# AC servo motor with resolver and holding brake

**Who needs it**
- Machine builders who fit it to feed axes and gear units, some of them vertical.
- Their drives run on 400 V mains and give 4 A steady and 15 A peak. They read a two-pole resolver (7 V, 10 kHz) and feed a brake with 24 V, up to 1 A.

**Performance**
- 4.6 Nm at standstill, 16 Nm peak, 1.25 kW at 3,000 rpm
- Cogging below 2% of standstill torque
- Holds at least 9 Nm with the power off
- Shaft load of 600 N radial at the middle of the shaft end and 200 N axial, either way; 10,000 h of bearing life at full load and speed

**It must fit**
- Spigot and bolt circle of IEC 60072 FF115: 95 j6, 3 mm high; four 9 mm holes on a 115 mm circle for M8, entered from the motor's side; pad 100 mm square
- Shaft end 19 k6 x 40 with a 6 x 6 x 32 key and M6 centre thread; hubs seat on a 25 mm shoulder in the mounting face
- Existing M23 cables, one power (8 pins) and one signal (12 pins), leaving to front or rear as chosen on site

**Size and mass**
- At most 265 mm behind the mounting face and 95 mm above the shaft axis, connectors included
- No wider than the pad with the cables to front or rear
- At most 8 kg

**Surroundings and safety**
- IP65, with splash water or gear oil at the shaft; 40 °C ambient
- Winding overheating reported to the drive
- Low-voltage circuits safely separated from the winding (IEC 61800-5-1)

**Service**
- Resolver and connectors can be replaced without disturbing the bearings

**Making it**
- 5,000 a year, by an electric-motor builder with its own machining
- Pressure-die-casting tools are out at this volume; assembly is by hand

**Design reasoning**

**1. What the loads ask for**

The 600 N acts 20 mm ahead of the mounting face. With bearings centred 16 and 176 mm behind it, the front one carries 600 × 196/160 = 735 N and the rear one 135 N. The front bearing also takes the 200 N of thrust, both ways. The peak of 16 Nm sizes keys and joints. The 4.6 Nm at standstill sizes the copper, because the motor has no fan.

**2. The brake in front, the resolver behind**

A 12 Nm permanent-magnet brake needs 31 mm of length. Behind the rear bearing it would be easy to reach, but it would push the resolver 31 mm further out and put a magnet beside it. I place it just behind the front bearing. The price is that a new brake means taking the rotor out. The resolver lies under the rear cover, with the rotor between it and the brake.

**3. Torque from 3 A**

- Six poles and 18 slots give three slots a pole. Each phase has six coils of 35 turns, 210 in all.
- The rotor is 49 mm over its bandage in a 50 mm bore, which leaves 0.5 mm of air. I estimate 1.22 mWb a pole from hot magnets. Then 4.44 × 150 Hz × 210 × 1.22 mWb × 0.96 gives 164 V a phase, or 283 V between lines at 3,000 rpm.
- That is 1.56 Nm/A: 3 A for 4.6 Nm, and 12 A for 16 Nm with some 15% left for saturation. More turns would save current but use up the voltage.
- A turn is about 0.25 m of 0.71 mm wire, so a hot phase has about 3.2 ohm, and 3 A make 3 × 9 × 3.2 = 86 W of heat.

**4. Cogging: step the rotor, keep the slots straight**

Skewing the stator by one slot would cancel most cogging, but coils are hard to draw into slanted slots. I split the magnets into three rings, each 6.67° on from the last, which makes one 20° slot pitch of skew. All three rings hang on one straight key. The sheets of the front ring, turned over, make the rear ring, so two sheet shapes serve three rings.

**5. A shoulder that has to be a separate piece**

The brake hub has a 25 mm bore and goes on from the front, and the 20 mm bearing follows it. A solid 25 mm shoulder at the mounting face would block the bearing. So a circlip holds the 6204 bearing, and a hardened collar is pressed on in front of it. The collar's face is the customer's shoulder and its outside is the seal's track. At 0.02 mm of interference its hoop stress is about 170 MPa.

**6. Holding the front bearing hot and cold**

Six M3 screws draw a steel plate onto the outer ring. The plate stops 0.2 mm short of the flange's boss. If it rested there, the aluminium round the ring would outgrow the steel by about 16 × 11e-6 × 80 K = 0.014 mm and free it. A 3 mm dowel takes the brake's torque: 12 Nm / 30.5 mm = 393 N. The rear 6203 slides under two wave washers, and an O-ring keeps its outer ring from creeping round.

**7. Body and stator**

- The housing is a 6063-T6 extrusion, 98 mm square. The core is shrunk in with 0.1 mm of interference. At 100 °C aluminium outgrows steel by 90 × 11e-6 × 80 = 0.08 mm. The 0.02 mm left still holds about 200 Nm in a 4 mm wall. Tolerances can use that up; the retaining compound then needs only 0.02 N/mm² for 16 Nm.
- Four scallops let an M8 x 20 screw in behind the flange.
- The corners are turned to a 112 mm circle but stay at 124 at the rear, to meet the shield and cover, where the cover screws on their 107 mm circle need the metal.
- Four M4 screws at about 3 kN each hold the front joint by friction: 12 kN × 0.15 × 51.6 mm = 93 Nm against 16.

**8. A shield and a cover, not one rear casting**

One casting would be shorter to machine, but opening it would release the rear bearing. The shield has its own screws into the housing, and the cover is screwed to the shield. Three plugs and an earth lug let the cover come away.

**9. Leads and water**

- The brake leads pass the armature and the core in a glass-epoxy duct, which lies in a notch of the core and a groove of the housing and so also clocks the stator.
- Power and brake leads pass the shield through one grommet, the thermal leads through another. A drawn steel cup screens the resolver from the phase leads.
- Three bimetal switches, one a phase, open at 140 °C. Their cases and leads have reinforced insulation. Plain PET film in the slots is good for about 130 °C and could fail 10 K before the drive is warned. So liners and wedges are PET film faced with aramid on both sides, a class F laminate good for 155 °C.
- O-rings seal the three body joints, and gaskets the connectors. A two-lip seal has its sprung lip outward, toward the water or oil.
- Each M23 elbow swivels through 225°, which takes in front and rear.

**Making**

- Housing: extruded, sawn, turned from both ends, milled, painted.
- Flange, shield, cover: A356, gravity die-cast with draft and 1.3 mm of stock on most turned faces. Flange and shield are cast solid in the middle to carry a riser.
- Stator and rotor sheets: M400-50A, 0.5 mm, progressive dies.
- Slot liners and wedges: 0.25 mm laminate of PET film and aramid, class F, die-cut and folded hot.
- Shaft: C45, turned, milled, ground. Collar: 100Cr6, turned, hardened, ground.
- Clamp plate and balancing rings: turned from tube. Resolver screen: drawn DC01.
- Bought: magnets, bearings, brake, resolver, connectors, seals, plugs, switches, fasteners.

**Assembly**

1. Bond the core, insert liners, coils and wedges, add switches and duct, impregnate. Drop it into the hot housing from the rear.
2. Build the rotor on the shaft and balance it by drilling its end rings.
3. Fit brake, clamp plate, front bearing, circlip, collar, rear bearing, flange and seal.
4. Slide the rotor in from the front. Plug in the brake while the flange is still 40 mm out, then close it.
5. Fit the shield and its plugs, then the resolver. With the brake released and direct current in two phases, turn the resolver's stator to zero, clamp it and fit its screen.
6. Connect the wired cover and close it.

For service, the cover, screen, cleats and nut come off in that order. The bearings stay put.

**Check against the brief**

- 4.6 Nm and 1.25 kW: reached magnetically at 3 A; the temperature rise is to be tested.
- 16 Nm peak: 12 A by calculation; saturation is to be tested.
- Mains and drive: 3 A steady of 4 A is met by calculation, and the resolver is the type they read. Whether 400 V cover the 283 V of back-EMF plus the winding's drop, with cold magnets, is to be worked out; the peak current is to be tested, with saturation.
- Cogging below 2%: to be tested.
- Holding torque and supply: 0.75 A of 1 A is met; 12 Nm against 9 is the rating, which the maker must confirm for a hot brake.
- Shaft load and bearing life: met by calculation. If the spring preload is taken as 100 N, the front bearing sees about 950 N, and (12.7/0.95)³ million turns is about 13,000 h, against 10,000. The shaft bends at 29 MPa behind that bearing; tripled for the notch, that is 87 of the some 250 MPa that C45 bears in fatigue.
- Flange, shaft end and M23 interfaces: met, with spigot 95 x 3, 9 mm holes on 115, shaft 19 x 40, 8 and 12 pins.
- Length: met, 240.5 mm of 265 with dust caps. Height above the axis: met, 84.3 mm of 95.
- Width: met with cables to front or rear, as the 100 mm flange is widest. Turned sideways, a capped connector reaches up to 57.6 mm from the axis, 7.6 past the flange.
- Mass: met, 7.2 kg of 8.
- IP65 at 40 °C: to be tested.
- Overheating signal: the switches open 15 K below the 155 °C of the slot laminate, less their tolerance and their lag behind the wire, which are to be worked out; the laminate's ageing test is still to be passed. Safe separation: to be tested, once clearances are worked out; the power plug has brake and phase poles only 4.2 mm apart, and may have to be a wider one.
- Resolver and connector service: met.
- Tools: met, with gravity dies for the castings. Hand assembly: to be tried.

**Weak spots**

- The slot laminate has only 15 K in hand over the switches. Before release, liners and wedges must pass an ageing test.
- Only 1.1 mm of metal is left between the front M4 threads and the scallops; it must survive a tightening test, or the scallops must shrink.
- The brake can be reached only by pulling the rotor.

design.py (build123d, millimetres) builds the pieces and their assembly, and ends with product, the parts list, where each made piece names the folder of its shop programs. Its other words: bodies: what moves as one, the first standing still; joins: how the copies of a body hold; joints: a tree, each at 0 in the pose drawn; holds_by: the pair that keeps a setting, or hand, or load; flexible: thin and springy; cables: drawn only; order: each copy with the way it comes from, and how far; show: about six seconds of the product at work; stands: false if it is held, hung or bolted down; mounted: what a wall, door or bench holds; in_place: wound, tied or threaded where it sits; carries: the load of its use; yearly: how many are made in a year; spec: the ratings, loads, sizes and flows of such a product; drives: what moves each axis. Part 1 of 2:

FILE: design.py
"""Six-pole AC servo motor with resolver and holding brake: 4.6 Nm at standstill, 3,000 rpm, 400 V class."""
import functools
import math

from build123d import *
from build123d.topology import topo_explore_connected_faces


# Round pieces lie about their own Z, which points to the rear; Y is up. Names that end in _AT are stations behind the mounting face.
# Profiles are lists of (radius, z).

# Front flange
FLANGE, FLANGE_CORNER_D, FLANGE_T, FLANGE_EDGE = 100, 132, 10, 0.7
SPIGOT_D, SPIGOT_H = 95, 3  # IEC 60072 FF115, j6
RECESS_D, RECESS_FLOOR_D = 80, 78
MOUNT_PCD, MOUNT_D, MOUNT_MOUTH_D = 115, 9, 9.6  # IEC 60072 FF115, for M8
TIE_X, TIE_Y = 28.5, 43
RETAINER_PCD, RETAINERS, RETAINER_SINK = 61, 6, 3.8
SEAL_D, SEAL_W = 35, 7
SEAL_WEB_D, SEAL_WEB_T = 31, 1.2
FRONT_BEARING = (20, 47, 14, 28.6)  # 6204: bore, outside, width, inner ring
FRONT_BEARING_AT, FRONT_LAND_D = 9, 41
FLANGE_WEB_T, FLANGE_BOSS_D, FLANGE_LOBE_D, FLANGE_RIB_H = 5.5, 55, 9, 15

# Joints of the body: a pilot with an O-ring in a register, clocked by a dowel
REGISTER_D, PILOT_PLAY, PILOT_L, PILOT_BORE_D = 91, 0.04, 7, 84
PILOT_D, REGISTER_L = REGISTER_D - PILOT_PLAY, PILOT_L + 0.5
ORING_D, ORING_CORD, GROOVE_D, GROOVE_W, GROOVE_FROM = 88, 1.5, 88.6, 2, 2.5
DOWEL_D, DOWEL_XY, DOWEL_IN, DOWEL_OUT = 3, (44, -25.5), 6, 4
DOWEL_SEAT_D, DOWEL_SLIP_D, DOWEL_SLIP_L, FRONT_DOWEL_XY = 2.98, 3.1, 5.5, (-DOWEL_XY[0], DOWEL_XY[1])
LEAD = 0.5  # lead-in chamfer
STOCK, SPIGOT_STOCK, RIB_T, CAST_R = 1.3, 0.9, 3, 1.5  # machining stock, ribs and inside corners of the die castings
DRAFT_OUT, DRAFT_IN = 1.5, 3

# Screw holes: thread, tap drill, clearance, counterbore and its depth
M3, M3_TAP, M3_CLEAR, M3_CBORE = 3, 2.5, 3.4, 6.2
M4, M4_TAP, M4_CLEAR, M4_CBORE, M4_SINK = 4, 3.3, 4.5, 7.5, 4.3
LOCK_WASHER, NUT_WASHER, EARTH_WASHER = (4.3, 7, 0.5), (10.5, 16, 1), (4.3, 9, 0.8)  # bore, outside, thickness

# Housing
BODY, BODY_CORNER_D, REAR_CORNER_D, LENGTH = 98, 112, 124, 220
STEP_AT, STEP_R = 165, 10
RELIEF_D, RELIEF_PCD, RELIEF_END_AT = 19.05, 116, 45
HOUSING_L, HOUSING_BORE_D = 160, 88
TIE_THREAD_L, TIE_HOLE_L, DOWEL_HOLE_L = 16, 18.5, 8

# Stator: 18 slots, two-layer lap winding, 18 coils of 0.71 wire, 6 in series a phase, star
STATOR_D, STATOR_SHRINK, STATOR_BORE_D, SHEET_T, SHEETS, CORE_AT = 90, 0.1, 50, 0.5, 150, 82
SLOTS, TOOTH_W, SLOT_MOUTH_W, TOOTH_TIP_R, SLOT_BOTTOM_R = 18, 5, 2.2, 26.2, 38.5
NOTCHES, NOTCH_W, NOTCH_R, NOTCH_ANGLE = 3, 4.2, 42.3, 150
DUCT_W, DUCT_H, DUCT_WALL, DUCT_AT, DUCT_PROUD = 4, 2.5, 0.4, 32, 0.5  # the brake leads' duct, in the notch at NOTCH_ANGLE
DUCT_GROOVE_W, DUCT_GROOVE_R = 4.6, 44.9  # extruded in the housing; the duct runs into it and clocks the stator
# A slot is closed in film all round: the wedge is a U that lies inside the liner and laps it by 3.4. Both layers of a slot are of one phase
FILM_T, LINER_CUFF, WEDGE_R, WEDGE_LEG = 0.25, 3, 28, 2  # WEDGE_R: the centre of its fold
LAYER_GAP = 0.3  # outside the slot each layer stands back so far from the split, for the phase paper
TURNS, COIL_SPAN, COIL_SPLIT_R, COIL_STRAIGHT, COIL_ARM, COIL_NOSE = 35, 3, 33.2, 3, 10, 4
BINDING_T, BINDING_W, FIRST_COIL = 0.5, 3, 90
CORE_L, SLOT_PITCH = SHEETS * SHEET_T, 360 / SLOTS
OVERHANG = COIL_STRAIGHT + COIL_ARM + COIL_NOSE
SLOT_R = (SLOT_BOTTOM_R + TOOTH_W / 2) / (1 + math.sin(math.radians(SLOT_PITCH / 2)))  # centre of the slot's round bottom
SLOT_ROUND = SLOT_BOTTOM_R - SLOT_R
WEDGE_ROUND = WEDGE_R * math.sin(math.radians(SLOT_PITCH / 2)) - TOOTH_W / 2 - FILM_T
COIL_INNER_R, COIL_OUTER_R = TOOTH_TIP_R + BINDING_T, SLOT_BOTTOM_R - FILM_T
LINER_L, DUCT_R, DUCT_END_AT = CORE_L + 2 * LINER_CUFF, NOTCH_R + DUCT_H / 2, CORE_AT + CORE_L + DUCT_PROUD

# Rotor: 6 poles in three rings, skewed by one slot pitch
POLES, RINGS, MAGNET_T, MAGNET_ARC = 6, 3, 3, 50
ROTOR_CORE_D, ROTOR_PRESS, ROTOR_RIB_H, ROTOR_RIB_W, ROTOR_KEY_PLAY, ROTOR_KEY_R = 42.4, 0.04, 0.8, 3.4, 0.04, 0.3
BANDAGE_T, BANDAGE_LAP, BALANCE_T, BALANCE_PRESS = 0.3, 2, 5, 0.07
MAGNET_D, MAGNET_L, SKEW = ROTOR_CORE_D + 2 * MAGNET_T, CORE_L / RINGS, SLOT_PITCH / RINGS
RING_TURNS = [90 + SKEW * (row - 1) for row in range(RINGS)]  # a pole of each ring; the keys lie at 90
RING_SHEETS = SHEETS // RINGS
TRIM_HOLE_D, TRIM_HOLE_R = 2.2, 17  # opposite a sheet's keyway: it balances the room that the key leaves there

# Clamp plate and brake
PLATE_D, PLATE_T, PLATE_PILOT_L, BRAKE_PILOT_D, BRAKE_PCD = 76, 6, 2, 48, 66
PLATE_GAP = 0.2  # to the flange's boss: the six screws clamp the bearing's outer ring with 9 kN, hot or cold
PLATE_DOWEL_XY, PLATE_DOWEL_IN = (-RETAINER_PCD / 2, 0), 5  # it clocks the plate, and takes the brake's 12 Nm with 400 N
BRAKE_D, BRAKE_BORE_D, BRAKE_BODY_L, BRAKE_GAP, BRAKE_L, BRAKE_HUB_D, BRAKE_HUB_FROM = 78, 42, 24, 0.3, 31, 36, 8
BRAKE_CLIP, BEARING_CLIP = (23.9, 3), (19, 2.6)  # DIN 471 25 x 1.2 and 20 x 1.2: groove, width at the back
CIRCLIP_T, CIRCLIP_GROOVE_W = 1.2, 1.3
# The air gap needs no setting: two shoulders of the shaft, the bearing's rear faces, the plate and the brake hold it to 0.3 +/- 0.13
BRAKE_SHIM = (25, 35, 0.5)  # DIN 988, under the circlip, picked as it goes on to take up the hub's play
PLATE_AT = FRONT_BEARING_AT + FRONT_BEARING[2] + PLATE_PILOT_L
BOSS_AT, BRAKE_AT = PLATE_AT - PLATE_GAP, PLATE_AT + PLATE_T

# Rear shield, from its face on the housing
SHIELD_T, SHIELD_WEB_T, SHIELD_BOSS_D, SHIELD_BOSS_OUT, SHIELD_RIB_H, SHIELD_LOBE_D = 10, 4, 46, 3, 3, 9
REAR_BEARING = (17, 40, 12, 24.4)  # 6203
REAR_SLIDE, WAVE_ROOM, SHIELD_WALL_T, SHIELD_WALL_D = 0.02, 2, 4, 32
CREEP_GROOVE_D, CREEP_GROOVE_FROM = 42.4, 5  # an O-ring keeps the sliding outer ring from creeping round in its warm seat
WAVE_D, WAVE_BORE_D, WAVE_T, WAVES, WAVE_PRESS = 39, 33, 0.4, 3, 0.2
RESOLVER_D, RESOLVER_BODY_D, RESOLVER_BAND_L, RESOLVER_L, RESOLVER_ROTOR_D, RESOLVER_SEAT_L = 37, 34.5, 5, 16, 20, 10  # size 15
RESOLVER_BOSS_D, CLAMP_PCD, CLAMP_D, CLAMP_T, CLAMP_HEEL, CLAMP_POCKET_D = 45, 44, 9, 1.6, 0.5, 12
SCREEN_D, SCREEN_RIM_D, SCREEN_H, SCREEN_T, SCREEN_R, SCREEN_PCD = 39, 59, 14, 0.76, 2.5, 52
OUTLET, OUTLET_Z, OUTLET_ANGLE = (2, 4, 3), 7.3, -6  # the resolver's leads leave through a gap in the boss, which lets it turn 9 degrees each way
SMALL_THREAD_L, SMALL_HOLE_L = 7, 8
GROMMET_Y, GROMMET_SEAT_D, GROMMET_BORE_D, GROMMET_D, GROMMET_LIP = 29, 11, 9, 13, 1.2
EARTH_XY, EARTH_BOSS_D, EARTH_BOSS_H, LUG_T, LUG_L, LUG_TURN = (-16, -32), 10, 6, 0.8, 11.5, -90  # clear of the screen's rim, so that the lug lifts off with the cover
SHIELD_AT, SHIELD_BACK = FLANGE_T + HOUSING_L, SHIELD_T + PILOT_L
SHIELD_POCKET = REAR_BEARING[2] + WAVE_ROOM
SHIELD_SEAT = SHIELD_POCKET + SHIELD_WALL_T
SHIELD_TOP = SHIELD_SEAT + RESOLVER_SEAT_L
RESOLVER_AT = SHIELD_AT + SHIELD_SEAT

# Rear cover, from its face on the shield
COVER_AT = SHIELD_AT + SHIELD_T
COVER_L, COVER_DRAFT = LENGTH - COVER_AT, 0.8
COVER_END_T, COVER_ROOM_D, COVER_PAD_Y, COVER_EDGE, COVER_FLOOR_R = 4, 88.5, 40, 0.8, 2
COVER_PCD, COVER_POCKET, COVER_POCKET_R, COVER_POCKET_L = 107, (10, 19), 3.8, 31
LEAD_HOLE_D, SOCKET_THREAD_L, SOCKET_HOLE_L = 16, 5.5, 6.4  # the screw holes end blind in the pad

# Shaft
SHAFT_D, SHAFT_L, KEY_ANGLE = 19, 40, 55  # IEC 60072 shaft end: its shoulder, the collar's face, lies in the mounting face
# DIN 6885 A keys: width, height, length, depth in the shaft, depth in the hub
KEY = (6, 6, 32, 3.5, 2.8)
BRAKE_KEY, CORE_KEY, RESOLVER_KEY = (8, 7, 18, 4, 3.3), (8, 7, 70, 4, 3.3), (4, 4, 10, 2.5, 1.8)
KEY_PRESS = 0.02  # P9
END_THREAD, END_TAP, END_THREAD_L, END_HOLE_L, END_CONE_D = 6, 5, 16, 21, 8  # DIN 332 D
SEAT_D, SHOULDER_D, REAR_SHOULDER_D, TAIL_D, NUT_THREAD, NUT_PITCH, NUT_T = 25, 30, 21, 12, 10, 0.75, 5
K_FIT, SLIP, UNDERCUT_W, UNDERCUT_DEPTH, THREAD_RELIEF_D, TAIL_CONE_D = 0.005, 0.02, 1.3, 0.3, 8.8, 4
COLLAR_D, COLLAR_PRESS, COLLAR_NECK_D, COLLAR_NECK_L, COLLAR_PROUD = 25, 0.015, 23, 1, 0.5  # it stands proud of the shaft's own step
TIP_AT, COLLAR_L = -SHAFT_L, FRONT_BEARING_AT - CIRCLIP_T
HUB_AT, SHOULDER_AT = BRAKE_AT + BRAKE_HUB_FROM, BRAKE_AT + BRAKE_L
CIRCLIP_AT = HUB_AT - BRAKE_SHIM[2] - CIRCLIP_T
THREAD_AT = RESOLVER_AT + RESOLVER_L - 2
TAIL_AT = RESOLVER_AT + RESOLVER_L + NUT_T + 1.5
# Seats: diameter, from, to
FRONT_SEATS = [(SHAFT_D + K_FIT, TIP_AT, COLLAR_PROUD), (FRONT_BEARING[0] + K_FIT, COLLAR_PROUD, FRONT_BEARING_AT + FRONT_BEARING[2]),
               (SEAT_D - SLIP, FRONT_BEARING_AT + FRONT_BEARING[2], SHOULDER_AT)]
REAR_SEATS = [(SEAT_D, CORE_AT - BALANCE_T, CORE_AT + CORE_L + BALANCE_T + 2), (REAR_SHOULDER_D, CORE_AT + CORE_L + BALANCE_T + 2, SHIELD_AT),
              (REAR_BEARING[0] + K_FIT, SHIELD_AT, RESOLVER_AT), (TAIL_D - SLIP, RESOLVER_AT, THREAD_AT), (NUT_THREAD, THREAD_AT, TAIL_AT)]
SHAFT_SEATS = [*FRONT_SEATS, (SHOULDER_D, FRONT_SEATS[-1][2], REAR_SEATS[0][1]), *REAR_SEATS]
# Grooves: root diameter, from, width
FRONT_GROOVES = [*[(round(d) - 2 * UNDERCUT_DEPTH, end - UNDERCUT_W, UNDERCUT_W) for d, _, end in FRONT_SEATS],
                 (BEARING_CLIP[0], COLLAR_L, CIRCLIP_GROOVE_W), (BRAKE_CLIP[0], CIRCLIP_AT, CIRCLIP_GROOVE_W)]
REAR_GROOVES = [*[(round(d) - 2 * UNDERCUT_DEPTH, start, UNDERCUT_W) for d, start, _ in REAR_SEATS[:-1]], (THREAD_RELIEF_D, THREAD_AT, UNDERCUT_W)]
# Keyways: key, seat, middle
KEYWAYS = {"output": (KEY, SHAFT_D, TIP_AT + SHAFT_L / 2), "brake": (BRAKE_KEY, SEAT_D, (HUB_AT + SHOULDER_AT) / 2),
           "core": (CORE_KEY, SEAT_D, CORE_AT + CORE_L / 2), "resolver": (RESOLVER_KEY, TAIL_D, RESOLVER_AT + RESOLVER_L / 2)}
CAP_WALL, CAP_NOSE, CAP_END_R, CAP_RIDGE_FROM, CAP_BRIM_D, CAP_BRIM_T = 0.8, 3.5, 2.5, 2.5, 31, 0.8
CAP_END_T, CAP_STOP_D, CAP_SHORT, CAP_GRIP = 1.5, 14, 0.4, 0.06

# Angled M23 x 1 connectors: Z out of the cover, Y toward the mouth
SOCKET_X, SOCKET_AT, SOCKET_BASE, SOCKET_BASE_T, SOCKET_HOLES = 16, 201, 25.7, 2.6, 19.8
GASKET_T, GASKET_SQUEEZE = 1, 0.2
NECK_D, NECK_H, ELBOW_D, ELBOW_BORE_D, ELBOW_AXIS_H, MOUTH_D, MOUTH_Y = 21.5, 6, 23.5, 17, 21, 23, 38
INSERT_Y, INSERT_L, CONTACT_Y, SWIVEL_PLAY = 17, 12, 13, 0.06
SWIVEL_RANGE = [-5, 220]  # outward from the rear to the front; each end is just short of the other connector
DUST_CAP_D, DUST_RIM_D, DUST_CAP_L, DUST_DISH_D, DUST_BOSS_D = 25, 27, 10, 22, 17
SOCKET_Y = BODY / 2 + GASKET_T - GASKET_SQUEEZE
# Contacts as seen from the rear: x, y, diameter
POWER_PINS = {"U": (4.5, 0, 2), "V": (1.5, -3.8, 2), "W": (-2.8, -3.4, 2), "earth": (-4.5, 1, 2),
              "brake +": (-1.8, 4.6, 1), "brake -": (1.2, 4.8, 1), "spare 1": (3.8, 3.4, 1), "spare 2": (0, 0.8, 1)}
SIGNAL_PINS = [*[(5.5 * math.sin(math.radians(40 * k)), 5.5 * math.cos(math.radians(40 * k)), 1) for k in range(9)],
               *[(2 * math.sin(math.radians(120 * k)), 2 * math.cos(math.radians(120 * k)), 1) for k in range(3)]]
# Plugs inside: width, length, height; and where they lie: radius, angle
PLUG, POWER_PLUG, RESOLVER_PLUG, PLUG_PITCH, POWER_PITCH = (6, 14, 5), (9.5, 20, 14), (8.5, 14, 6), 2.5, 4.2
BRAKE_PLUG_ON, THERMAL_PLUG_ON, POWER_PLUG_ON, RESOLVER_PLUG_ON = (34.5, 60), (35.5, 20), (35.3, 180), (36.5, -45)
SWITCH, SWITCH_R, SWITCH_COILS = (6, 13, 3.4), 30.5, (10, 12, 14)  # over its insulating sleeve; one on each phase

LABEL_W, LABEL_AT, LABEL_T = 28, 12.5, 0.2
RATING_PLATE, RATING_PLATE_AT = (70, 36), 105
AXIS_H = FLANGE / 2

TIES = [(sx * TIE_X, sy * TIE_Y) for sx, sy in ((1, 1), (-1, 1), (-1, -1), (1, -1))]
SOCKET_SCREWS = [(sx * SOCKET_HOLES / 2, sy * SOCKET_HOLES / 2) for sx, sy in ((1, 1), (-1, 1), (-1, -1), (1, -1))]
GROMMETS = [(-SOCKET_X, GROMMET_Y), (SOCKET_X, GROMMET_Y)]
BASE = (Align.CENTER, Align.CENTER, Align.MIN)


def polar(r, angle):
    return r * math.cos(math.radians(angle)), r * math.sin(math.radians(angle))


def circle_of(d, count, start):
    return [polar(d / 2, start + 360 * k / count) for k in range(count)]


def slope(height, angle):
    return height * math.tan(math.radians(angle))


MOUNTS, RELIEFS, COVER_SCREWS = (circle_of(d, 4, 45) for d in (MOUNT_PCD, RELIEF_PCD, COVER_PCD))
RETAINER_SCREWS, BRAKE_SCREWS = circle_of(RETAINER_PCD, RETAINERS, 90), circle_of(BRAKE_PCD, 3, 0)
CLAMP_SCREWS, SCREEN_SCREWS = circle_of(CLAMP_PCD, 3, 30), circle_of(SCREEN_PCD, 3, 90)
BOSS_GAPS = [*CLAMP_SCREWS, polar(CLAMP_PCD / 2, OUTLET_ANGLE)]


# ---------------------------------------------------------------- sketches

def profile(points, plane=Plane.XZ):
    """A closed outline; a third number rounds that corner."""
    with BuildSketch(plane) as sketch:
        with BuildLine():
            Polyline(*[p[:2] for p in points], close=True)
        make_face()
        for x, y, radius in (p for p in points if len(p) > 2):
            fillet(sketch.vertices().sort_by_distance((x, y, 0))[0], radius)
    return sketch.sketch


@functools.cache
def block(width, corner_d, height, draft, top=0.0, edge=0.0):
    """The motor's outline, a square with its corners cut on a circle, drafted from z = 0 up; top adds to its upper side, edge breaks its end."""
    r = corner_d / 2 - slope(height, draft)
    with BuildPart() as part:
        with BuildSketch():
            with Locations((0, top / 2)):
                Rectangle(width, width + top)
        extrude(amount=height, taper=draft)
        if edge:
            chamfer(part.edges().group_by(Axis.Z)[-1], edge)
        end = [(r, height - 1.2 * edge), (r - 1.2 * edge, height)] if edge else [(r, height)]
        revolve(profile([(0, 0), (corner_d / 2, 0), *end, (0, height)]), Axis.Z, mode=Mode.INTERSECT)
    return part.part


@functools.cache
def boss(d, height):
    """A drafted boss on z = 0, d across at its top."""
    with BuildPart() as part:
        Cone(d / 2 + slope(height, DRAFT_IN), d / 2, height, align=BASE)
    return part.part


def inside_corners(part):
    return part.edges().filter_by(lambda edge: len(topo_explore_connected_faces(edge)) == 2 and edge.is_interior)


def discs(places, d, z):
    with BuildSketch(Plane.XY.offset(z)) as sketch:
        with Locations(*places):
            Circle(d / 2)
    return sketch.sketch


def ring(bore_d, d, z=0.0):
    with BuildSketch(Plane.XY.offset(z)) as sketch:
        Circle(d / 2)
        Circle(bore_d / 2, mode=Mode.SUBTRACT)
    return sketch.sketch


def bush(bore_d, d, length, lead=LEAD, z=0.0):
    """The section of a ring with all four edges chamfered."""
    a, b, top = bore_d / 2, d / 2, z + length
    return profile([(a, z + lead), (a + lead, z), (b - lead, z), (b, z + lead), (b, top - lead), (b - lead, top), (a + lead, top), (a, top - lead)])


def pilot(face, way):
    """A pilot with its O-ring groove, from the joint face to its end."""
    r, root = PILOT_D / 2, GROOVE_D / 2
    steps = [(r, 0), (r, GROOVE_FROM), (root, GROOVE_FROM), (root, GROOVE_FROM + GROOVE_W), (r, GROOVE_FROM + GROOVE_W), (r, PILOT_L - 2 * LEAD), (r - LEAD, PILOT_L)]
    return [(x, face + way * z) for x, z in steps]


def register(face, way):
    """The bore that takes a pilot, from its mouth to its floor."""
    r = REGISTER_D / 2
    return [(r + LEAD, face), (r, face + way * 2 * LEAD), (r, face + way * REGISTER_L)]


@functools.cache
def blind_hole(drill_d, depth, thread_d=0, thread_l=0):
    """A drilled hole down from z = 0, with its point, its chamfer and its thread."""
    r, mouth = drill_d / 2, (thread_d or drill_d) / 2
    thread = [(mouth, -thread_l), (r, -thread_l)] if thread_d else []
    with BuildPart() as hole:
        revolve(profile([(0, 0), (mouth + 0.3, 0), (mouth, -0.3), *thread, (r, -depth), (0, -depth - slope(r, 20))]), Axis.Z)
    return hole.part


def facing(z, way):
    """The plane at z that looks along Z (1) or against it (-1)."""
    return Plane((0, 0, z), (1, 0, 0), (0, 0, way))


def spots(places, z, way):
    return [facing(z, way).location * Pos(x, way * y) for x, y in places]


def flank(r, inset=0.0):
    """Half the width of a stator slot at r from the axis."""
    return slope(r, SLOT_PITCH / 2) - (TOOTH_W / 2 + inset) / math.cos(math.radians(SLOT_PITCH / 2))


@functools.cache
def slot(start_r, inset):
    """A stator slot along X, between parallel teeth, with a round bottom."""
    x, y = polar(SLOT_ROUND - inset, 90 + SLOT_PITCH / 2)
    with BuildSketch() as sketch:
        with BuildLine():
            Polyline((SLOT_R + x, y), (start_r, flank(start_r, inset)), (start_r, -flank(start_r, inset)), (SLOT_R + x, -y))
            ThreePointArc((SLOT_R + x, -y), (SLOT_BOTTOM_R - inset, 0), (SLOT_R + x, y))
        make_face()
    return sketch.sketch


def folded(radius, fold, leg):
    """The section of film that is folded through an angle about the origin, with its legs toward -X."""
    reach = Vector(*polar(leg, fold / 2 + 90))
    outer, inner = Vector(*polar(radius, fold / 2)), Vector(*polar(radius - FILM_T, fold / 2))
    side = [(p.X, p.Y) for p in (outer, outer + reach, inner + reach, inner)]
    other = [(x, -y) for x, y in side]
    with BuildSketch() as sketch:
        with BuildLine():
            Polyline(*side)
            ThreePointArc(side[-1], (radius - FILM_T, 0), other[-1])
            Polyline(*other)
            ThreePointArc(other[0], (radius, 0), side[0])
        make_face()
    return sketch.sketch


def hub_keyway(key, bore_d):
    """The section of a keyway in a hub, along Y."""
    with BuildSketch() as sketch:
        Rectangle(key[0] + SLIP, bore_d / 2 + key[4], align=(Align.CENTER, Align.MIN))
    return sketch.sketch


# ---------------------------------------------------------------- body

FLANGE_FRONT = [(SEAL_D / 2, SEAL_W), (SEAL_D / 2, LEAD), (SEAL_D / 2 + LEAD, 0), (RECESS_FLOOR_D / 2, 0), (RECESS_D / 2, -SPIGOT_H)]
FLANGE_SPIGOT = [(SPIGOT_D / 2 - LEAD, -SPIGOT_H), (SPIGOT_D / 2, LEAD - SPIGOT_H), (SPIGOT_D / 2, 0)]
FLANGE_CORNER = [(FLANGE_CORNER_D / 2 - FLANGE_EDGE, 0), (FLANGE_CORNER_D / 2 + 1, FLANGE_EDGE + 1)]
FLANGE_BORE = [(FRONT_BEARING[1] / 2 + LEAD, BOSS_AT), (FRONT_BEARING[1] / 2, BOSS_AT - LEAD), (FRONT_BEARING[1] / 2, FRONT_BEARING_AT),
               (FRONT_LAND_D / 2, FRONT_BEARING_AT), (FRONT_LAND_D / 2, SEAL_W + SEAL_WEB_T), (SEAL_WEB_D / 2, SEAL_W + SEAL_WEB_T), (SEAL_WEB_D / 2, SEAL_W)]


@functools.cache
def flange_casting():
    """The die casting, with stock on its turned faces; it parts at the mounting face. Its middle is solid, and carries the riser."""
    s, top, seat = STOCK, BOSS_AT + STOCK, FRONT_BEARING[1] / 2 - STOCK
    rim, spigot, room = PILOT_D / 2 + s, SPIGOT_D / 2 + SPIGOT_STOCK, PILOT_BORE_D / 2 - 1
    with BuildPart() as casting:
        with Locations((0, 0, -s)):
            add(block(FLANGE, FLANGE_CORNER_D, FLANGE_T + 2 * s, DRAFT_OUT))
        extrude(discs([(0, 0)], 2 * rim - 2, -s), FLANGE_T + 2 * s, mode=Mode.SUBTRACT)
        revolve(profile([(0, -s), (RECESS_FLOOR_D / 2 - s, -s), (RECESS_D / 2 - s, -SPIGOT_H - s), (spigot - 0.2, -SPIGOT_H - s), (spigot, -s),
                         (rim + 0.1, FLANGE_T + s), (rim - 0.1, FLANGE_T + PILOT_L + s), (room, FLANGE_T + PILOT_L + s),
                         (room - slope(FLANGE_T + PILOT_L - FLANGE_WEB_T, DRAFT_IN), FLANGE_WEB_T),
                         (FLANGE_BOSS_D / 2 + slope(top - FLANGE_WEB_T, DRAFT_IN), FLANGE_WEB_T), (FLANGE_BOSS_D / 2, top),
                         (seat + 0.2, top), (seat - 0.4, FRONT_BEARING_AT + s), (0, FRONT_BEARING_AT + s)]), Axis.Z)
        with Locations(*spots([*RETAINER_SCREWS, PLATE_DOWEL_XY], FLANGE_WEB_T, 1)):
            add(boss(FLANGE_LOBE_D, top - FLANGE_WEB_T))
        with BuildSketch(Plane.XY.offset(FLANGE_WEB_T)):
            with PolarLocations((RETAINER_PCD + PILOT_BORE_D) / 4, RETAINERS, 90):
                Rectangle((PILOT_BORE_D - RETAINER_PCD) / 2, RIB_T + 1)
        extrude(amount=FLANGE_RIB_H - FLANGE_WEB_T, taper=DRAFT_IN)
        fillet(inside_corners(casting.part), CAST_R)
    return casting.part


def make_front_flange():
    out, step = FLANGE_CORNER[-1][0], RETAINER_PCD / 2 + FLANGE_LOBE_D - 2
    with BuildPart() as flange:
        add(flange_casting())
        revolve(profile([*FLANGE_FRONT, *FLANGE_SPIGOT, *FLANGE_CORNER, (out, FLANGE_T), *pilot(FLANGE_T, 1), (step, FLANGE_T + PILOT_L), (step, BOSS_AT), *FLANGE_BORE]),
                Axis.Z, mode=Mode.INTERSECT)
        with Locations(*spots(MOUNTS, 0, -1)):
            CounterSinkHole(MOUNT_D / 2, MOUNT_MOUTH_D / 2, counter_sink_angle=90)
        with Locations(*spots(TIES, 0, -1)):
            CounterBoreHole(M4_CLEAR / 2, M4_CBORE / 2, M4_SINK)
        with Locations(*spots(RETAINER_SCREWS, 0, -1)):
            CounterBoreHole(M3_CLEAR / 2, M3_CBORE / 2, RETAINER_SINK)
        with Locations(*spots([FRONT_DOWEL_XY], FLANGE_T, 1), *spots([PLATE_DOWEL_XY], BOSS_AT, 1)):
            add(blind_hole(DOWEL_SLIP_D, DOWEL_SLIP_L), mode=Mode.SUBTRACT)
    return flange.part


STEP_Z, SEAT_Z = STEP_AT - FLANGE_T, CORE_AT - FLANGE_T
BLEND_L = math.sqrt(STEP_R ** 2 - (STEP_R - (REAR_CORNER_D - BODY_CORNER_D) / 2) ** 2)
RELIEF_Z = RELIEF_END_AT - FLANGE_T - RELIEF_D / 2
HOUSING_FRONT_BORE = [*register(0, 1), (HOUSING_BORE_D / 2, REGISTER_L)]
HOUSING_REAR_BORE = [*register(HOUSING_L, -1), (STATOR_D / 2, HOUSING_L - REGISTER_L - 2 * LEAD), (STATOR_D / 2, SEAT_Z), (HOUSING_BORE_D / 2, SEAT_Z)]


def make_housing():
    waist, full = BODY_CORNER_D / 2, REAR_CORNER_D / 2
    with BuildPart() as housing:
        with BuildSketch():
            Rectangle(BODY, BODY)
            Circle(full, mode=Mode.INTERSECT)
            with Locations(Rot(0, 0, NOTCH_ANGLE)):  # the duct's groove
                Rectangle(DUCT_GROOVE_R, DUCT_GROOVE_W, align=(Align.MIN, Align.CENTER), mode=Mode.SUBTRACT)
        extrude(amount=HOUSING_L)
        with BuildSketch(Plane.XZ):  # the corners are turned down, up to the rear block
            with BuildLine():
                Polyline((full, STEP_Z), (full + 2, STEP_Z), (full + 2, 0), (waist, 0), (waist, STEP_Z - BLEND_L))
                RadiusArc((waist, STEP_Z - BLEND_L), (full, STEP_Z), STEP_R)
            make_face()
        revolve(axis=Axis.Z, mode=Mode.SUBTRACT)
        revolve(profile([(0, 0), *HOUSING_FRONT_BORE, *HOUSING_REAR_BORE[::-1], (0, HOUSING_L)]), Axis.Z, mode=Mode.SUBTRACT)
        with BuildPart(mode=Mode.PRIVATE) as relief:  # room for the mounting bolts
            with BuildSketch(Plane.XZ):
                with BuildLine():
                    Polyline((0, RELIEF_Z + RELIEF_D / 2), (0, 0), (RELIEF_D / 2, 0), (RELIEF_D / 2, RELIEF_Z))
                    RadiusArc((RELIEF_D / 2, RELIEF_Z), (0, RELIEF_Z + RELIEF_D / 2), -RELIEF_D / 2)
                make_face()
            revolve(axis=Axis.Z)
        with PolarLocations(RELIEF_PCD / 2, 4, 45):
            add(relief.part, mode=Mode.SUBTRACT)
        with Locations(*spots(TIES, 0, -1), *spots(TIES, HOUSING_L, 1)):
            add(blind_hole(M4_TAP, TIE_HOLE_L, M4, TIE_THREAD_L), mode=Mode.SUBTRACT)
        with Locations(*spots([FRONT_DOWEL_XY], 0, -1), *spots([DOWEL_XY], HOUSING_L, 1)):
            add(blind_hole(DOWEL_SEAT_D, DOWEL_HOLE_L), mode=Mode.SUBTRACT)
    return housing.part


SHIELD_BORE = [((REAR_BEARING[1] + REAR_SLIDE) / 2 + LEAD, -SHIELD_BOSS_OUT), ((REAR_BEARING[1] + REAR_SLIDE) / 2, 2 * LEAD - SHIELD_BOSS_OUT),
               ((REAR_BEARING[1] + REAR_SLIDE) / 2, SHIELD_POCKET), (SHIELD_WALL_D / 2, SHIELD_POCKET), (SHIELD_WALL_D / 2, SHIELD_SEAT)]
RESOLVER_SEAT = [((RESOLVER_D + SLIP) / 2 + LEAD, SHIELD_TOP), ((RESOLVER_D + SLIP) / 2, SHIELD_TOP - LEAD), ((RESOLVER_D + SLIP) / 2, SHIELD_SEAT)]
SHIELD_WEB, CLAMP_Z = SHIELD_BACK - SHIELD_WEB_T, SHIELD_SEAT + RESOLVER_BAND_L - CLAMP_HEEL


@functools.cache
def shield_casting():
    """The die casting, with stock on its turned faces; it parts at the rear edge of its rim. The resolver's boss is solid, and carries the riser."""
    s, top, nose = STOCK, SHIELD_TOP + STOCK, -SHIELD_BOSS_OUT - STOCK
    rim, room, seat = PILOT_D / 2 + s, PILOT_BORE_D / 2, REAR_BEARING[1] / 2 - s
    with BuildPart() as casting:
        with Locations(facing(SHIELD_T + s, -1)):
            add(block(BODY, REAR_CORNER_D, SHIELD_T + 2 * s, DRAFT_OUT))
        extrude(discs([(0, 0)], 2 * rim - 2, -s), SHIELD_T + 2 * s, mode=Mode.SUBTRACT)
        revolve(profile([(seat + 0.2, nose), (SHIELD_BOSS_D / 2, nose), (SHIELD_BOSS_D / 2 + slope(SHIELD_WEB - nose, DRAFT_IN), SHIELD_WEB),
                         (room - slope(SHIELD_WEB + PILOT_L, DRAFT_IN - 1), SHIELD_WEB), (room, -PILOT_L - s), (rim - 0.1, -PILOT_L - s), (rim + 0.1, -s),
                         (rim + 0.1, SHIELD_T + s), (rim - 0.1, SHIELD_BACK),
                         (RESOLVER_BOSS_D / 2 + slope(top - SHIELD_BACK, DRAFT_IN), SHIELD_BACK), (RESOLVER_BOSS_D / 2, top),
                         (0, top), (0, SHIELD_POCKET - s), (seat - 0.4, SHIELD_POCKET - s)]), Axis.Z)
        with Locations(*spots(SCREEN_SCREWS, SHIELD_BACK, 1)):
            add(boss(SHIELD_LOBE_D, top - SHIELD_BACK))
        with Locations(*spots(circle_of(CLAMP_PCD + 2, 3, 30), SHIELD_BACK, 1)):
            add(boss(SHIELD_LOBE_D, CLAMP_Z + s - SHIELD_BACK))
        with Locations(*spots([EARTH_XY], SHIELD_BACK, 1)):
            add(boss(EARTH_BOSS_D, EARTH_BOSS_H + s))
        with BuildSketch(facing(SHIELD_WEB, -1)):
            with PolarLocations((SHIELD_BOSS_D + PILOT_BORE_D) / 4, 6, 90):
                Rectangle((PILOT_BORE_D - SHIELD_BOSS_D) / 2 + 1, RIB_T)
        extrude(amount=SHIELD_RIB_H, taper=DRAFT_IN)
        fillet(inside_corners(casting.part), CAST_R)
    return casting.part


def make_rear_shield():
    """Carries the sliding bearing, the resolver and the earth screw"""
    out, step = REAR_CORNER_D / 2 + 2, PILOT_BORE_D / 2 - 1
    with BuildPart() as shield:
        add(shield_casting())
        revolve(profile([*SHIELD_BORE, *RESOLVER_SEAT[::-1], (out, SHIELD_TOP), (out, SHIELD_BACK + 1), (PILOT_D / 2 - 2 * LEAD, SHIELD_BACK + 1), *pilot(SHIELD_T, 1)[::-1],
                         (out, SHIELD_T), (out, 0), *pilot(0, -1), (step, -PILOT_L), (step, -SHIELD_BOSS_OUT)]), Axis.Z, mode=Mode.INTERSECT)
        extrude(ring(REAR_BEARING[1] - 1, CREEP_GROOVE_D, CREEP_GROOVE_FROM), GROOVE_W, mode=Mode.SUBTRACT)
        extrude(discs(BOSS_GAPS, CLAMP_POCKET_D, CLAMP_Z), RESOLVER_SEAT_L, mode=Mode.SUBTRACT)
        extrude(discs([EARTH_XY], EARTH_BOSS_D + 1, SHIELD_BACK + EARTH_BOSS_H), 2, mode=Mode.SUBTRACT)
        with Locations(*spots(CLAMP_SCREWS, CLAMP_Z, 1), *spots(SCREEN_SCREWS, SHIELD_TOP, 1)):
            add(blind_hole(M3_TAP, SMALL_HOLE_L, M3, SMALL_THREAD_L), mode=Mode.SUBTRACT)
        with Locations(*spots(TIES, SHIELD_T, 1)):
            CounterBoreHole(M4_CLEAR / 2, M4_CBORE / 2, M4_SINK + LOCK_WASHER[2])
        with Locations(*spots([*COVER_SCREWS, EARTH_XY], SHIELD_TOP, 1)):
            Hole(M4 / 2)
        with Locations(*spots(GROMMETS, SHIELD_BACK, 1)):
            Hole(GROMMET_SEAT_D / 2)
        with Locations(*spots([DOWEL_XY], SHIELD_T, 1)):
            Hole(DOWEL_SLIP_D / 2)
    return shield.part


SOCKET_Z = SOCKET_AT - COVER_AT


@functools.cache
def cover_casting():
    """The die casting: a cup with cored corners, and stock on its rim and its top; it parts at the rim."""
    s, floor = STOCK, COVER_L - COVER_END_T
    with BuildPart() as casting:
        with Locations((0, 0, -s)):
            add(block(BODY, REAR_CORNER_D, COVER_L + s, COVER_DRAFT, slope(COVER_L + s, COVER_DRAFT) + 1, COVER_EDGE))  # the sides lean in by the draft
        with BuildPart(mode=Mode.PRIVATE) as room:
            revolve(profile([(0, -s), (COVER_ROOM_D / 2, -s), (COVER_ROOM_D / 2 - slope(floor + s, DRAFT_OUT), floor, COVER_FLOOR_R), (0, floor)]), Axis.Z)
            extrude(profile([(COVER_PAD_Y, REGISTER_L - s), (COVER_PAD_Y - slope(floor - REGISTER_L, DRAFT_OUT), floor + 0.1, COVER_FLOOR_R), (0, floor + 0.1),
                             (0, COVER_L), (BODY / 2, COVER_L), (BODY / 2, REGISTER_L - s)], Plane.YZ), BODY / 2, both=True, mode=Mode.SUBTRACT)  # pad under the connectors
        add(room.part, mode=Mode.SUBTRACT)
        with BuildPart(mode=Mode.PRIVATE) as pocket:
            with BuildSketch(Plane.XY.offset(-s)):
                Rectangle(*COVER_POCKET)
            extrude(amount=COVER_POCKET_L + s, taper=DRAFT_OUT)
            fillet(pocket.edges().group_by(Axis.Z)[1], COVER_POCKET_R)
            fillet(pocket.edges().group_by(Axis.Z)[-1], COVER_FLOOR_R)
        with PolarLocations(COVER_PCD / 2, 4, 45):
            add(pocket.part, mode=Mode.SUBTRACT)
    return casting.part


def make_rear_cover():
    top = Plane((0, BODY / 2, SOCKET_Z), (1, 0, 0), (0, 1, 0))
    with BuildPart() as cover:
        add(cover_casting())
        split(bisect_by=Plane.XY, keep=Keep.TOP)
        split(bisect_by=top, keep=Keep.BOTTOM)
        revolve(profile([(0, 0), *register(0, 1), (0, REGISTER_L)]), Axis.Z, mode=Mode.SUBTRACT)
        with Locations(*spots(COVER_SCREWS, COVER_L, 1)):
            CounterBoreHole(M4_CLEAR / 2, M4_CBORE / 2, M4_SINK)
        with Locations(*spots([DOWEL_XY], 0, -1)):
            add(blind_hole(DOWEL_SLIP_D, DOWEL_OUT + 3), mode=Mode.SUBTRACT)
        with Locations(top.location), Locations((-SOCKET_X, 0), (SOCKET_X, 0)):
            Hole(LEAD_HOLE_D / 2, BODY / 4)
            with Locations(*SOCKET_SCREWS):
                add(blind_hole(M3_TAP, SOCKET_HOLE_L, M3, SOCKET_THREAD_L), mode=Mode.SUBTRACT)
    return cover.part


def make_resolver_screen():
    """A drawn steel cup that keeps the field of the phase leads off the resolver"""
    r, t = SCREEN_D / 2, SCREEN_T
    with BuildPart() as screen:
        revolve(profile([(0, SCREEN_H), (r, SCREEN_H, SCREEN_R), (r, 0, SCREEN_R + t), (SCREEN_RIM_D / 2, 0), (SCREEN_RIM_D / 2, t),
                         (r + t, t, SCREEN_R), (r + t, SCREEN_H + t, SCREEN_R + t), (0, SCREEN_H + t)]), Axis.Z)
        with Locations(*SCREEN_SCREWS):
            Hole(M3_CLEAR / 2, SCREEN_H)
    return screen.part


# ---------------------------------------------------------------- stator

def make_stator_lamination():
    with BuildPart() as sheet:
        with BuildSketch():
            Circle((STATOR_D + STATOR_SHRINK) / 2)
            Circle(STATOR_BORE_D / 2, mode=Mode.SUBTRACT)
            with PolarLocations(0, SLOTS):
                add(slot(TOOTH_TIP_R, 0), mode=Mode.SUBTRACT)
            with PolarLocations(STATOR_BORE_D / 2, SLOTS):
                Rectangle(4, SLOT_MOUTH_W, mode=Mode.SUBTRACT)
            with PolarLocations(STATOR_D / 2, NOTCHES, NOTCH_ANGLE):  # notches behind teeth, to stack by; one takes the brake leads' duct
                RectangleRounded(STATOR_D - 2 * NOTCH_R, NOTCH_W, 1, mode=Mode.SUBTRACT)
        extrude(amount=SHEET_T)
    return sheet.part


LINER_LEG = (SLOT_R - SLOT_ROUND * math.sin(math.radians(SLOT_PITCH / 2)) - TOOTH_TIP_R) / math.cos(math.radians(SLOT_PITCH / 2))  # right down to the tooth tips
LINER, WEDGE = (SLOT_ROUND, 180 + SLOT_PITCH, LINER_LEG), (WEDGE_ROUND, 180 - SLOT_PITCH, WEDGE_LEG)  # outer radius, fold, leg


def make_slot_liner():
    """Film folded round the slot's bottom; the origin is the centre of the fold."""
    with BuildPart() as liner:
        extrude(folded(*LINER), LINER_L, dir=(0, 0, 1))
    return liner.part


def make_slot_wedge():
    """Its back bears on the tooth tips, and its legs run up inside the liner."""
    with BuildPart() as wedge:
        extrude(folded(*WEDGE), LINER_L, dir=(0, 0, 1))
    return wedge.part


def make_phase_paper():
    """A band between the two layers of the coil ends, where the phases cross."""
    with BuildPart() as paper:
        extrude(ring(2 * COIL_SPLIT_R - FILM_T, 2 * COIL_SPLIT_R + FILM_T), COIL_ARM / 2, both=True)
    return paper.part


def top_layer(end_r):
    """The section of the coil's side that lies inside the wedge."""
    x, y = polar(WEDGE_ROUND - FILM_T, 90 + SLOT_PITCH / 2)
    with BuildSketch() as sketch:
        with BuildLine():
            Polyline((WEDGE_R + x, -y), (end_r, -flank(end_r, 2 * FILM_T)), (end_r, flank(end_r, 2 * FILM_T)), (WEDGE_R + x, y))
            ThreePointArc((WEDGE_R + x, y), (WEDGE_R - WEDGE_ROUND + FILM_T, 0), (WEDGE_R + x, -y))
        make_face()
    return sketch.sketch


def make_coil():
    """A diamond coil about the middle of the core: one side lies in the bottom of a slot, the other in the top of the third slot on. Its ends meet on X, and are drawn over their tape."""
    half, straight = COIL_SPAN * SLOT_PITCH / 2, CORE_L / 2 + COIL_STRAIGHT
    bottom = slot(COIL_SPLIT_R, FILM_T), slot(COIL_SPLIT_R + LAYER_GAP, FILM_T), -half
    top = top_layer(COIL_SPLIT_R), split(slot(COIL_INNER_R, FILM_T), Plane.YZ.offset(COIL_SPLIT_R - LAYER_GAP), Keep.BOTTOM, mode=Mode.PRIVATE), half
    with BuildPart() as coil:
        for side, arm, angle in (bottom, top):
            extrude(Rot(0, 0, angle) * side, straight, dir=(0, 0, 1))
            loft([Pos(0, 0, straight + COIL_ARM * f) * Rot(0, 0, angle * (1 - turned)) * arm for f, turned in ((0, 0), (0.25, 0.2), (0.5, 0.5), (0.75, 0.8), (1, 1))])
        extrude(Pos(0, 0, straight + COIL_ARM) * slot(COIL_INNER_R, FILM_T), COIL_NOSE, dir=(0, 0, 1))
        fillet(coil.edges().group_by(Axis.Z)[-1], 1)
        mirror(about=Plane.XY)
    return coil.part


def make_binding():
    """Tape laced from coil end to coil end, with a turn round each."""
    with BuildPart() as binding:
        with BuildSketch():
            add(ring(2 * SLOT_R, 2 * (SLOT_R + BINDING_T)))
            with PolarLocations(0, SLOTS, FIRST_COIL):
                add(slot(COIL_INNER_R - BINDING_T, FILM_T - BINDING_T))
                add(slot(COIL_INNER_R, FILM_T), mode=Mode.SUBTRACT)
        extrude(amount=BINDING_W / 2, both=True)
    return binding.part


def make_thermal_switch():
    with BuildPart() as switch:
        Box(*SWITCH, align=BASE)
        fillet(switch.edges().group_by(Axis.Z)[-1], 0.6)
    return switch.part


def make_lead_duct():
    """Takes the brake leads past the armature and the core."""
    with BuildPart() as duct:
        with BuildSketch():
            SlotOverall(DUCT_W, DUCT_H, rotation=90)
            SlotOverall(DUCT_W - 2 * DUCT_WALL, DUCT_H - 2 * DUCT_WALL, rotation=90, mode=Mode.SUBTRACT)
        extrude(amount=DUCT_END_AT - DUCT_AT)
        chamfer(duct.faces().sort_by(Axis.Z)[0].outer_wire().edges(), DUCT_WALL / 2)
    return duct.part


# ---------------------------------------------------------------- rotor

def shaft_contour(seats):
    """The seats' outline from front to rear, with a chamfer on each outer corner."""
    points = []
    for k, (d, start, end) in enumerate(SHAFT_SEATS):
        r = d / 2
        before = SHAFT_SEATS[k - 1][0] / 2 if k else 0
        after = SHAFT_SEATS[k + 1][0] / 2 if k + 1 < len(SHAFT_SEATS) else 0
        front, rear = (min(LEAD if other else 0.8, 0.6 * (r - other)) for other in (before, after))
        if (d, start, end) in seats:
            points += [(r - front, start), (r, start + front)] if before < r else [(r, start)]
            points += [(r, end - rear), (r - rear, end)] if after < r else [(r, end)]
    return points


def make_shaft():
    """The origin lies in the mounting face; the keyways look along Y."""
    cone = (END_CONE_D - END_THREAD) / 2 / math.tan(math.radians(30))
    with BuildPart() as shaft:
        revolve(profile([(0, TIP_AT + END_HOLE_L + slope(END_TAP / 2, 20)), (END_TAP / 2, TIP_AT + END_HOLE_L), (END_TAP / 2, TIP_AT + END_THREAD_L),
                         (END_THREAD / 2, TIP_AT + END_THREAD_L), (END_THREAD / 2, TIP_AT + cone), (END_CONE_D / 2, TIP_AT), *shaft_contour(SHAFT_SEATS),
                         (TAIL_CONE_D / 2, TAIL_AT), (0, TAIL_AT - slope(TAIL_CONE_D / 2, 60))]), Axis.Z)
        for root_d, start, width in FRONT_GROOVES + REAR_GROOVES:
            extrude(ring(root_d, SHOULDER_D, start), width, mode=Mode.SUBTRACT)
        for (width, height, length, depth, _), d, at in KEYWAYS.values():
            with BuildSketch(Plane((0, d / 2 - depth, at), (0, 0, 1), (0, 1, 0))):
                SlotCenterToCenter(length - width, width - KEY_PRESS)
            extrude(amount=height, mode=Mode.SUBTRACT)
    return shaft.part


def rotor_section(skew):
    """Ribs between the poles place the magnets. The one keyway lies skew degrees off the pole on X"""
    with BuildSketch() as sketch:
        Circle(ROTOR_CORE_D / 2)
        with PolarLocations(ROTOR_CORE_D / 2, POLES, 180 / POLES):
            Rectangle(2 * ROTOR_RIB_H, ROTOR_RIB_W)
        Circle((SEAT_D - ROTOR_PRESS) / 2, mode=Mode.SUBTRACT)
        with Locations(Rot(0, 0, skew)):
            RectangleRounded(SEAT_D / 2 + CORE_KEY[4], CORE_KEY[0] + ROTOR_KEY_PLAY, ROTOR_KEY_R, align=(Align.MIN, Align.CENTER), mode=Mode.SUBTRACT)
        with Locations(polar(TRIM_HOLE_R, skew + 180)):
            Circle(TRIM_HOLE_D / 2, mode=Mode.SUBTRACT)
    return sketch.sketch


def make_rotor_lamination():
    """The sheet of the front ring and, turned over, of the rear ring"""
    with BuildPart() as sheet:
        extrude(rotor_section(SKEW), SHEET_T)
    return sheet.part


def make_middle_rotor_lamination():
    """The sheet of the middle ring, with its keyway under a pole"""
    with BuildPart() as sheet:
        extrude(rotor_section(0), SHEET_T)
    return sheet.part


def make_magnet():
    with BuildPart() as magnet:
        start = Plane.XZ.rotated((0, 0, -MAGNET_ARC / 2))
        revolve(profile([(ROTOR_CORE_D / 2, 0.05), (MAGNET_D / 2, 0.05), (MAGNET_D / 2, MAGNET_L - 0.05), (ROTOR_CORE_D / 2, MAGNET_L - 0.05)], start), Axis.Z, MAGNET_ARC)
    return magnet.part


def make_bandage():
    with BuildPart() as bandage:
        extrude(ring(MAGNET_D, MAGNET_D + 2 * BANDAGE_T), CORE_L + 2 * BANDAGE_LAP)
    return bandage.part


def make_balancing_ring():
    with BuildPart() as plate:
        revolve(bush(SEAT_D - BALANCE_PRESS, MAGNET_D, BALANCE_T), Axis.Z)
    return plate.part


def make_collar():
    """The hub seats on its face, the seal runs on it, and a puller grips its neck. The circlip behind it holds the bearing; at 0.02 tight its hoop stress is 170 MPa."""
    with BuildPart() as collar:
        revolve(bush(FRONT_BEARING[0] - COLLAR_PRESS, COLLAR_D, COLLAR_L), Axis.Z)
        extrude(ring(COLLAR_NECK_D, COLLAR_D + 1, COLLAR_L - COLLAR_NECK_L), COLLAR_NECK_L, mode=Mode.SUBTRACT)
    return collar.part


PLATE_FRONT = [((FRONT_BEARING[1] - PILOT_PLAY) / 2 - 0.3, -PLATE_PILOT_L), ((FRONT_BEARING[1] - PILOT_PLAY) / 2, 0.3 - PLATE_PILOT_L), ((FRONT_BEARING[1] - PILOT_PLAY) / 2, 0),
               (PLATE_D / 2 - LEAD, 0), (PLATE_D / 2, LEAD)]
PLATE_REAR = [((BRAKE_PILOT_D - PILOT_PLAY) / 2 - 0.3, PLATE_T + PLATE_PILOT_L), ((BRAKE_PILOT_D - PILOT_PLAY) / 2, PLATE_T + PLATE_PILOT_L - 0.3), ((BRAKE_PILOT_D - PILOT_PLAY) / 2, PLATE_T),
              (PLATE_D / 2 - LEAD, PLATE_T), (PLATE_D / 2, PLATE_T - LEAD)]


def make_clamp_plate():
    """Holds the front bearing's outer ring and centres the brake"""
    with BuildPart() as plate:
        revolve(profile([(FRONT_LAND_D / 2, -PLATE_PILOT_L), *PLATE_FRONT, *PLATE_REAR[::-1], (FRONT_LAND_D / 2, PLATE_T + PLATE_PILOT_L)]), Axis.Z)
        with Locations(*spots(RETAINER_SCREWS, 0, -1)):
            CounterSinkHole(M3 / 2, M3 / 2 + 0.3, counter_sink_angle=90)
        with Locations(*spots([PLATE_DOWEL_XY], 0, -1)):
            CounterSinkHole(DOWEL_SEAT_D / 2, DOWEL_SEAT_D / 2 + 0.3, counter_sink_angle=90)
        with Locations(*spots(BRAKE_SCREWS, 0, -1)):
            Hole(M4_CLEAR / 2)
    return plate.part

# ---------------------------------------------------------------- bought units

def make_brake_body():
    """Magnet body with the release coil potted between its two poles"""
    bore, out, face = BRAKE_BORE_D / 2, BRAKE_D / 2, BRAKE_BODY_L
    with BuildPart() as body:
        revolve(profile([(BRAKE_PILOT_D / 2 + 0.3, 0), (out - LEAD, 0), (out, LEAD), (out, 10), (out - LEAD, 10), (out - LEAD, 13), (out, 13), (out, face),
                         (out - 4, face), (out - 4, face - 1.5), (bore + 6, face - 1.5), (bore + 6, face), (bore, face),
                         (bore, PLATE_PILOT_L + LEAD), (BRAKE_PILOT_D / 2, PLATE_PILOT_L + LEAD), (BRAKE_PILOT_D / 2, 0.3)]), Axis.Z)
        extrude(discs(BRAKE_SCREWS, M4, 0), 9, mode=Mode.SUBTRACT)
    return body.part


def make_brake_armature():
    """Armature plate, flat spring and keyed hub"""
    bore, hub, face = SEAT_D / 2, BRAKE_HUB_D / 2, BRAKE_BODY_L + BRAKE_GAP
    with BuildPart() as armature:
        revolve(profile([(bore + 0.3, BRAKE_HUB_FROM), (hub, BRAKE_HUB_FROM), (hub, face + 3.7), (BRAKE_BORE_D / 2 + 1, face + 3.7), (BRAKE_BORE_D / 2 + 1, face), (BRAKE_D / 2, face),
                         (BRAKE_D / 2, face + 3.7), (BRAKE_PCD / 2, face + 3.7), (BRAKE_PCD / 2, BRAKE_L), (bore + LEAD, BRAKE_L), (bore, BRAKE_L - LEAD), (bore, BRAKE_HUB_FROM + 0.3)]), Axis.Z)
        extrude(hub_keyway(BRAKE_KEY, SEAT_D), BRAKE_L, mode=Mode.SUBTRACT)
    return armature.part


def make_circlip(groove_d, back):
    r = groove_d / 2
    with BuildPart() as clip:
        with BuildSketch():
            with Locations((0, 0.7)):
                Circle(r + back - 0.7)
            with Locations((-3, -r - 2), (3, -r - 2)):
                Circle(2.3)
                Circle(1, mode=Mode.SUBTRACT)
            Circle(r, mode=Mode.SUBTRACT)
            Rectangle(1.6, groove_d, align=(Align.CENTER, Align.MAX), mode=Mode.SUBTRACT)
        extrude(amount=CIRCLIP_T)
    return clip.part


def make_resolver_stator():
    bore, band, body = RESOLVER_ROTOR_D / 2 + 0.3, RESOLVER_D / 2, RESOLVER_BODY_D / 2
    with BuildPart() as stator:
        revolve(profile([(bore, 0), (band - LEAD, 0), (band, LEAD), (band, RESOLVER_BAND_L), (body, RESOLVER_BAND_L), (body, RESOLVER_L), (bore, RESOLVER_L)]), Axis.Z)
        with Locations(Rot(0, 0, OUTLET_ANGLE) * Pos(body, 0, OUTLET_Z)):  # lead outlet
            Box(*OUTLET)
    return stator.part


def make_resolver_rotor():
    with BuildPart() as rotor:
        revolve(bush(TAIL_D, RESOLVER_ROTOR_D, RESOLVER_L, 0.3), Axis.Z)
        extrude(hub_keyway(RESOLVER_KEY, TAIL_D), RESOLVER_L, mode=Mode.SUBTRACT)
    return rotor.part


def make_resolver_clamp():
    """A cleat: its heel, on X, stands on the shield, and the screw draws its toe onto the resolver's band."""
    with BuildPart() as clamp:
        extrude(ring(M3_CLEAR, CLAMP_D, -CLAMP_HEEL), CLAMP_T + CLAMP_HEEL)
        with Locations((CLAMP_D / 4, 0, 0)):
            Box(CLAMP_D, CLAMP_D, CLAMP_HEEL, align=(Align.MAX, Align.CENTER, Align.MAX), mode=Mode.SUBTRACT)
    return clamp.part


def ball_track(bearing):
    """Radius of the balls' path, and of a ball."""
    bore, outside, *_ = bearing
    return (bore + outside) / 4, 0.145 * (outside - bore)


def make_inner_ring(bearing):
    bore, _, width, inner = bearing
    path, ball = ball_track(bearing)
    with BuildPart() as race:
        revolve(bush(bore, inner, width, 0.3), Axis.Z)
        with Locations((0, 0, width / 2)):
            Torus(path, ball + 0.05, mode=Mode.SUBTRACT)
    return race.part


def make_outer_ring(bearing):
    _, outside, width, inner = bearing
    path, ball = ball_track(bearing)
    a, b, lip = inner / 2 + 0.05, outside / 2, outside / 2 - 3.5
    with BuildPart() as race:
        revolve(profile([(a, 0.3), (lip, 0.3), (lip, 0), (b - 0.6, 0), (b, 0.6), (b, width - 0.6), (b - 0.6, width), (lip, width), (lip, width - 0.3), (a, width - 0.3),
                         (a, width - 1.3), (lip - 0.6, width - 1.3), (lip - 0.6, 1.3), (a, 1.3)]), Axis.Z)
        with Locations((0, 0, width / 2)):
            Torus(path, ball)
    return race.part


def make_wave_washer():
    rise = WAVE_ROOM + WAVE_PRESS - 2 * WAVE_T
    edges = [Edge.make_spline([(*polar(d / 2, a), rise * (1 - math.cos(math.radians(WAVES * a))) / 2) for a in range(0, 360, 10)], periodic=True) for d in (WAVE_BORE_D, WAVE_D)]
    with BuildPart() as washer:
        add(Solid.extrude(Face.make_surface_from_curves(*edges), (0, 0, WAVE_T)))
    return washer.part


def make_shaft_seal():
    """Its open side and sprung lip face out, toward water or gear oil; the room between the two lips is packed with grease."""
    lip, out, back = COLLAR_D / 2 - 0.2, SEAL_D / 2 + 0.03, SEAL_W - 1.6
    with BuildPart() as seal:
        revolve(profile([(out - 0.3, 0), (out, 0.3), (out, SEAL_W - LEAD), (out - LEAD, SEAL_W), (lip + 1, SEAL_W), (lip + 0.1, SEAL_W - 0.7), (lip + 0.1, SEAL_W - 1), (lip + 1, back - 0.4),
                         (lip + 0.8, 3.6), (lip, 2), (lip + 0.8, 1), (lip + 1.8, 1), (lip + 1.8, back), (out - 1.4, back), (out - 1.4, 0)]), Axis.Z)
        with Locations((0, 0, 2.3)):  # garter spring
            Torus(lip + 2.2, 0.7)
    return seal.part


def make_o_ring(bore_d):
    with BuildPart() as seal:
        Torus((bore_d + ORING_CORD) / 2, ORING_CORD / 2)
    return seal.part


def make_grommet():
    a, b, c, top = GROMMET_BORE_D / 2, GROMMET_SEAT_D / 2, GROMMET_D / 2, SHIELD_WEB_T + GROMMET_LIP
    with BuildPart() as grommet:
        revolve(profile([(a, -GROMMET_LIP, 0.8), (c, -GROMMET_LIP, 0.8), (c, 0), (b, 0), (b, SHIELD_WEB_T), (c, SHIELD_WEB_T), (c, top, 0.8), (a, top, 0.8)]), Axis.Z)
    return grommet.part


def make_plug(size):
    """A mated pair of keyed housings with a latch; the leads enter its ends, along Y."""
    with BuildPart() as plug:
        Box(*size, align=BASE)
        with Locations((0, 0, size[2])):
            Box(2, size[1] / 2, 1, align=BASE)
    return plug.part


def make_earth_lug():
    with BuildPart() as lug:
        with BuildSketch():
            Circle(4)
            Rectangle(3.6, LUG_L - 1, align=(Align.CENTER, Align.MIN))
            Circle(M4 / 2 + 0.15, mode=Mode.SUBTRACT)
        extrude(amount=LUG_T)
        with Locations(Pos(0, LUG_L - 2.5, 1.7) * Rot(90, 0, 0)):
            Cylinder(1.7, 5)
    return lug.part


def make_key(width, height, length):
    with BuildPart() as key:
        with BuildSketch(Plane((0, 0, 0), (0, 0, 1), (0, 1, 0))):
            SlotOverall(length, width)
        extrude(amount=height)
        chamfer(key.edges().group_by(Axis.Y)[0] + key.edges().group_by(Axis.Y)[-1], 0.3)
    return key.part
